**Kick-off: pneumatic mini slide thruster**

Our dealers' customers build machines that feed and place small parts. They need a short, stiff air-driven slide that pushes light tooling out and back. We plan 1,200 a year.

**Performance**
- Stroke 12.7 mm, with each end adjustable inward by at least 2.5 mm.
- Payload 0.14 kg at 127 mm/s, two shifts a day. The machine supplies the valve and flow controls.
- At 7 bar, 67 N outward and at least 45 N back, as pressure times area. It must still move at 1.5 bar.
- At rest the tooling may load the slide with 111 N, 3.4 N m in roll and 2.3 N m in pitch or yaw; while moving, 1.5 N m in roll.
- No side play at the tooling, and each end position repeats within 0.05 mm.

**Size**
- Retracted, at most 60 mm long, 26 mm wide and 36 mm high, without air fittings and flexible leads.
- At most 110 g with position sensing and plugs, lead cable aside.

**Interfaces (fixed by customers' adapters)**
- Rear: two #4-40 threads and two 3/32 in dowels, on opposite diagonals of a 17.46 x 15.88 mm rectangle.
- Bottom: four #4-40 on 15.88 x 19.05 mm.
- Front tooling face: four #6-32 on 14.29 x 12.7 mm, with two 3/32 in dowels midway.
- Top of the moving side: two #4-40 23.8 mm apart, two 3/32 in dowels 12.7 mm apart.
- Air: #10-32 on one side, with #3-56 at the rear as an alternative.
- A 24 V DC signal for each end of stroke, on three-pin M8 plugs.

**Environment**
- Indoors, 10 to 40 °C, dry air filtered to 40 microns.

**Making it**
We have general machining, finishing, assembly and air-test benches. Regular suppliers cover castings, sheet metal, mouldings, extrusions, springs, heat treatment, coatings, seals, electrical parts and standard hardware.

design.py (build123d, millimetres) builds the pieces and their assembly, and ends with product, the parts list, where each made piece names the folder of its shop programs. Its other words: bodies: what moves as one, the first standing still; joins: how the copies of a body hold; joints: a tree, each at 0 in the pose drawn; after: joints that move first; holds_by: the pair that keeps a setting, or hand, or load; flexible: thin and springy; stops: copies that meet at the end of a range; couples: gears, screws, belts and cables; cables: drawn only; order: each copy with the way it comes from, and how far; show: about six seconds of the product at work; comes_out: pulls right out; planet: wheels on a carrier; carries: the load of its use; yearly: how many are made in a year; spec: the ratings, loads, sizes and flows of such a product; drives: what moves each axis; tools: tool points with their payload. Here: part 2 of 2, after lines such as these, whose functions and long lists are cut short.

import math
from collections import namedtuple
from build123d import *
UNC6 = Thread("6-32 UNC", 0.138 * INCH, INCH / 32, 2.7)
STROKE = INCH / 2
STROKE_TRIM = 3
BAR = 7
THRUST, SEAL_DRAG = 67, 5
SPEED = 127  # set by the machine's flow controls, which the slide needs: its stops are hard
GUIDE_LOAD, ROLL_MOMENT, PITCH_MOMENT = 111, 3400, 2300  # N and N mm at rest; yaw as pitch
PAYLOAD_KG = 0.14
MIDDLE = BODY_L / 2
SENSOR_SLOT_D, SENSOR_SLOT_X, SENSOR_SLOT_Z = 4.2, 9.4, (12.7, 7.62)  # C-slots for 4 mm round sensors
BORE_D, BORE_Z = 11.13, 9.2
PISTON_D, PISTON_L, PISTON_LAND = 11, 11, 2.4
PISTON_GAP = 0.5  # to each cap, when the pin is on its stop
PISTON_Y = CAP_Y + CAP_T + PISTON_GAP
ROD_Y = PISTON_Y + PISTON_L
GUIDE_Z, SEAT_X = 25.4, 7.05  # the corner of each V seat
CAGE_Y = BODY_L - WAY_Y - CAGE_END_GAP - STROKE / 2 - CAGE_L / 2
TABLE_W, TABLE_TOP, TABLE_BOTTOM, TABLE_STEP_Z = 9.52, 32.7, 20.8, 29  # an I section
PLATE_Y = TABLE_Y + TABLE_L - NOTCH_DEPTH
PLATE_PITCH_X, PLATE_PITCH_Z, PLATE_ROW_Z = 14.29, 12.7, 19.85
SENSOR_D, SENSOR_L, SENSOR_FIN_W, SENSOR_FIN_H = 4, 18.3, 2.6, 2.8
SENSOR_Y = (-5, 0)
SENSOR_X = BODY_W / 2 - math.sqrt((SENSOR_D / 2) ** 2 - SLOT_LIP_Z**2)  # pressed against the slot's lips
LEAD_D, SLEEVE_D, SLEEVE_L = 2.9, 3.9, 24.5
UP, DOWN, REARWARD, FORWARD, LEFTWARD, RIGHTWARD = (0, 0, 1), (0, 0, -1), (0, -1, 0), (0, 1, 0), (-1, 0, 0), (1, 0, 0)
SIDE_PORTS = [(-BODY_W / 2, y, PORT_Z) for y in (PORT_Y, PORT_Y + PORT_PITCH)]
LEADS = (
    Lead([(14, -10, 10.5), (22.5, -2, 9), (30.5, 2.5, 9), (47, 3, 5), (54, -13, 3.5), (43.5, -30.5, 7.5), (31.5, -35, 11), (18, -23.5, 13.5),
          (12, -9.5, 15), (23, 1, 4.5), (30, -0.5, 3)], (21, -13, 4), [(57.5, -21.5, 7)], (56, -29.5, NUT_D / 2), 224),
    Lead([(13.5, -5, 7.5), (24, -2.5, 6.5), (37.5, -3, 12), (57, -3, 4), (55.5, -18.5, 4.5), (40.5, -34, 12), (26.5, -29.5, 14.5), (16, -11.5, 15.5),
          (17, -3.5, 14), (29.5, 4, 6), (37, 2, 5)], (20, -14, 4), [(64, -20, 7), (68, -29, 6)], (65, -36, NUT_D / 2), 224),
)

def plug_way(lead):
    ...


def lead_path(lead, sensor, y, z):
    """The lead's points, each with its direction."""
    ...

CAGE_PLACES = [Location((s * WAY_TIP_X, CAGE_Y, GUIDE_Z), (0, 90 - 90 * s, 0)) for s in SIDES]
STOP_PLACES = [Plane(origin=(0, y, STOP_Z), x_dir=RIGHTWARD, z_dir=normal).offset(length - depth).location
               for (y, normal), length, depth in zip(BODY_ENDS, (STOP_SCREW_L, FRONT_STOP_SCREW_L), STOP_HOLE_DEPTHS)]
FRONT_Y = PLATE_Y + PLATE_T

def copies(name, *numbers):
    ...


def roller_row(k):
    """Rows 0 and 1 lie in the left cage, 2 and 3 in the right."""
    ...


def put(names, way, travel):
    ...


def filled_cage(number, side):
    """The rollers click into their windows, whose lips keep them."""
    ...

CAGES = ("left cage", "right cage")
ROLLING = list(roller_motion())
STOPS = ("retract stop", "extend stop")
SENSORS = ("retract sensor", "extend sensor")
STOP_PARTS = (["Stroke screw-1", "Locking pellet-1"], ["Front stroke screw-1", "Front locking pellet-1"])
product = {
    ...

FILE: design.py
    "bodies": {
        "body": ["Body-1"],
        "slide": ["Table-1", "Tool plate-1", *copies("Small way", 1, 2, 3, 4), "Retaining screw-5", "Washer-1", "Stop pin-1", *copies("Cap screw", 1, 2), "Rod screw-1",
                  "Piston-1", "Piston rod-1", *copies("Piston seal", 1, 2), "Magnet-1", "Star retainer-1"],
        **dict(zip(STOPS, STOP_PARTS)),
        **{name: [f"Sensor-{n}", f"Sensor screw-{n}"] for n, name in enumerate(SENSORS, 1)},
        CAGES[0]: ["Cage-1"],
        CAGES[1]: ["Cage-2"],
        **{hinge["moves"]: [name] for name, hinge, _ in ROLLING},
    },
    "joins": [
        ["Stop pin-1", "Table-1", "press"],
        ["Piston rod-1", "Piston-1", "glue"],  # screwed in to 0.3 N m with anaerobic sealant, which locks the thread and keeps air from passing it
        ["Star retainer-1", "Piston-1", "press"],  # held by its barbed prongs
        ["Label-1", "Body-1", "glue"],
        ["Yellow band-1", "Plug body-1", "press"], ["Blue band-1", "Plug body-2", "press"],  # shrunk on with heat
    ],
    "joints": [
        {"name": "stroke", "type": "slide", "on": "body", "moves": "slide", "at": [0, MIDDLE, GUIDE_Z], "axis": FORWARD, "range": [0, STROKE]},
        *[{"name": name, "type": "screw", "on": "body", "moves": name, "at": list(place.position), "axis": inward, "pitch": UNC6.pitch,
           "range": [0, 360 * STROKE_TRIM / UNC6.pitch], "after": {"stroke": STROKE / 2}, "holds_by": [parts[1], "Body-1"]}
          for name, parts, place, inward in zip(STOPS, STOP_PARTS, STOP_PLACES, (FORWARD, REARWARD))],
        # Each sensor is slid with its screw eased, and clamped where it switches
        *[{"name": name, "type": "slide", "on": "body", "moves": name, "at": [SENSOR_X, y, z], "axis": REARWARD,
           "range": [y + SENSOR_L - PLATE_Y, y + SENSOR_L - 1], "comes_out": True, "holds_by": [f"Sensor screw-{n}", "Body-1"]}
          for n, (name, y, z) in enumerate(zip(SENSORS, SENSOR_Y, SENSOR_SLOT_Z), 1)],
        *[{"name": name, "type": "slide", "on": "body", "moves": name, "at": list(place.position), "axis": FORWARD, "range": [0, STROKE / 2]}
          for name, place in zip(CAGES, CAGE_PLACES)],
        *[hinge for _, hinge, _ in ROLLING],
    ],
    "stops": [{"joint": "stroke", "at": 0, "between": ["Stop pin-1", "Stroke screw-1"]},
              {"joint": "stroke", "at": STROKE, "between": ["Stop pin-1", "Front stroke screw-1"]}],
    # The preload screws press ways and rollers together by bending the body's shoulder, which is drawn rigid
    "couples": [{"follows": CAGES[0], "drive": "stroke", "ratio": 0.5, "between": [roller_row(0)[0], "Small way-2"], "friction": True, "planet": True},
                {"follows": CAGES[1], "drive": "stroke", "ratio": 0.5, "between": [roller_row(3)[0], "Small way-4"], "friction": True, "planet": True},
                *[rolling for _, _, rolling in ROLLING]],
    "drives": [{"joint": "stroke", "by": ["Body-1", "Piston-1"], "rated": THRUST, "peak": THRUST, "speed": SPEED, "brake": False}],
    "tools": [{"on": "Tool plate-1", "at": [0, FRONT_Y, PLATE_ROW_Z], "payload_kg": PAYLOAD_KG}],
    # Supply: 24 V DC from the machine's controller, 10 mA for each sensor and 100 mA at most on its output.
    # Each lead carries plus (brown, pin 1), zero (blue, pin 3) and the signal (black, pin 4) to one controller input:
    # Sensor-1 through Plug body-1, Sensor-2 through Plug body-2. Sensor-1 is taken to stand at the retracted magnet; Sensor-2
    # then stands 5 into the stroke, and reports the extended end once it is slid 7.7 further forward.
    # The drive is air, 1.5 to 7 bar, from the machine's four-way valve and two meter-out flow controls; its dump valve is the stop circuit.
    "cables": [{"d": LEAD_D, "finish": "black rubber", "through": lead_path(*lead)} for lead in zip(LEADS, SENSORS, SENSOR_Y, SENSOR_SLOT_Z)],
    "order": [
        {"put": ["Body-1"]},
        put(copies("Port plug", 1, 2), REARWARD, 8),
        put("Port plug-3", FORWARD, 8),
        put(STOP_PARTS[0], REARWARD, 18),
        put(STOP_PARTS[1], FORWARD, 16),
        put(copies("Preload dowel", 1, 2, 3), UP, 12),
        put(copies("Preload screw", 1, 2, 3), UP, 8),  # only started here; they and the stroke screws are set once the guide is in
        {"group": "rear cap", "steps": [{"put": ["Rear cap-1"]}, put("O-ring-1", FORWARD, 6)]},
        put("@rear cap", REARWARD, 10),
        put("Retaining ring-1", REARWARD, 6),
        {"group": "piston", "steps": [{"put": ["Piston-1"]}, put("Piston seal-1", REARWARD, 6), put("Piston seal-2", FORWARD, 6),
                                      put("Piston rod-1", FORWARD, 10), put("Magnet-1", REARWARD, 8), put("Star retainer-1", REARWARD, 6)]},
        put("@piston", FORWARD, 40),
        {"group": "rod cap", "steps": [{"put": ["Rod cap-1"]}, put("Rod seal-1", REARWARD, 6), put("O-ring-2", REARWARD, 8)]},
        put("@rod cap", FORWARD, 14),
        put("Retaining ring-2", FORWARD, 8),
        put(copies("Retaining screw", 3, 4), FORWARD, 10),  # the front stop of the large ways and cages
        {"group": "table", "steps": [{"put": ["Table-1"]}, put("Stop pin-1", DOWN, 16), put("Tool plate-1", DOWN, 16),
                                     put(copies("Cap screw", 1, 2), FORWARD, 14)]},  # 1.1 N m
        put("@table", UP, 36),  # onto a 0.4 feeler blade under its foot, which keeps it at height until the small ways are in
        put("Rod screw-1", FORWARD, 14),  # left loose; after the preload it is nipped up retracted, then 0.5 N m extended, with the rod held by its flats
        put(copies("Large way", 1, 2), REARWARD, 42),
        filled_cage(1, -1),  # with the grade of roller that the gauged body and table call for
        put("@cage 1", REARWARD, 36),
        filled_cage(2, 1),
        put("@cage 2", REARWARD, 36),
        put(copies("Small way", 1, 3), REARWARD, 44),  # the lower pair slides on the foot, up to the plate
        put(copies("Small way", 2, 4), REARWARD, 44),
        put(copies("Retaining screw", 1, 2), REARWARD, 10),
        put("Washer-1", REARWARD, 6),
        # One slack stroke each way puts the cages in step. The preload screws are then brought to 0.07 N m, the middle one first,
        # reset after a few strokes, and locked: all four rows are preloaded, and the table runs without play or roughness.
        put("Retaining screw-5", REARWARD, 10),
        put("Label-1", LEFTWARD, 5),
        *[put([f"Sensor-{n}", f"Sensor screw-{n}"], REARWARD, 22) for n in (1, 2)],
        # Plugs come moulded on the sensors' leads, with sleeves and bands already shrunk on
        put(copies("Lead sleeve", 1, 2), UP, 20),
        *[step for n, (lead, colour) in enumerate(zip(LEADS, ("Yellow", "Blue")), 1) for step in (
            put([f"Plug body-{n}", f"Plug nut-{n}"], UP, 20), put(f"{colour} band-1", -plug_way(lead), 32))],
    ],
    "show": [{"move": {"stroke": STROKE}, "seconds": 0.8}, {"move": {"stroke": STROKE}, "seconds": 0.7}, {"move": {"stroke": 0}, "seconds": 0.8},
             {"move": {"stroke": 0}, "seconds": 0.7}, {"move": {"stroke": STROKE}, "seconds": 0.5}, {"move": {"stroke": 0}, "seconds": 0.5},
             {"move": {"stroke": STROKE}, "seconds": 1}, {"move": {"stroke": 0}, "seconds": 1}],
    "carries": [{"on": ["Table-1"], "newtons": GUIDE_LOAD}],
    "spec": {
        "grams": 94,
        "volts": 24,
        "mates": [["Body-1", "10-32 UNF"], ["Tool plate-1", "6-32 UNC"], ["Table-1", "4-40 UNC"]],
        "work": [{"drive": "stroke", "by": "fluid", "out": "stroke", "travel": STROKE, "newtons": THRUST - SEAL_DRAG, "rated": THRUST}],
        "loads": [{"in": "Body-1", "bar": BAR}, {"joint": "stroke", "newtons": THRUST},
                  {"on": "Table-1", "newtons": GUIDE_LOAD, "way": UP, "at": [0, CAGE_Y, TABLE_TOP]},
                  # Roll, pitch and yaw, each as the rated load on an arm
                  *[{"on": name, "newtons": GUIDE_LOAD, "way": RIGHTWARD, "at": [0, y, GUIDE_Z + ROLL_MOMENT / GUIDE_LOAD]}
                    for name, y in (("Table-1", CAGE_Y), ("Tool plate-1", FRONT_Y))],
                  *[{"on": "Table-1", "newtons": GUIDE_LOAD, "way": way, "at": [0, CAGE_Y + PITCH_MOMENT / GUIDE_LOAD, GUIDE_Z]} for way in (DOWN, RIGHTWARD)]],
        # From each side port to its chamber; a clear bore of 0.5 is enough for a stroke in 0.1 s
        "flows": [{"of": "air", "bar": BAR, "in": [x + 1, y, z], "out": [0, chamber_y, BORE_Z + PISTON_D / 3], "bore": 0.5}
                  for (x, y, z), chamber_y in zip(SIDE_PORTS, (PISTON_Y - PISTON_GAP / 2, ROD_Y + STROKE + PISTON_GAP / 2))],
    },
}
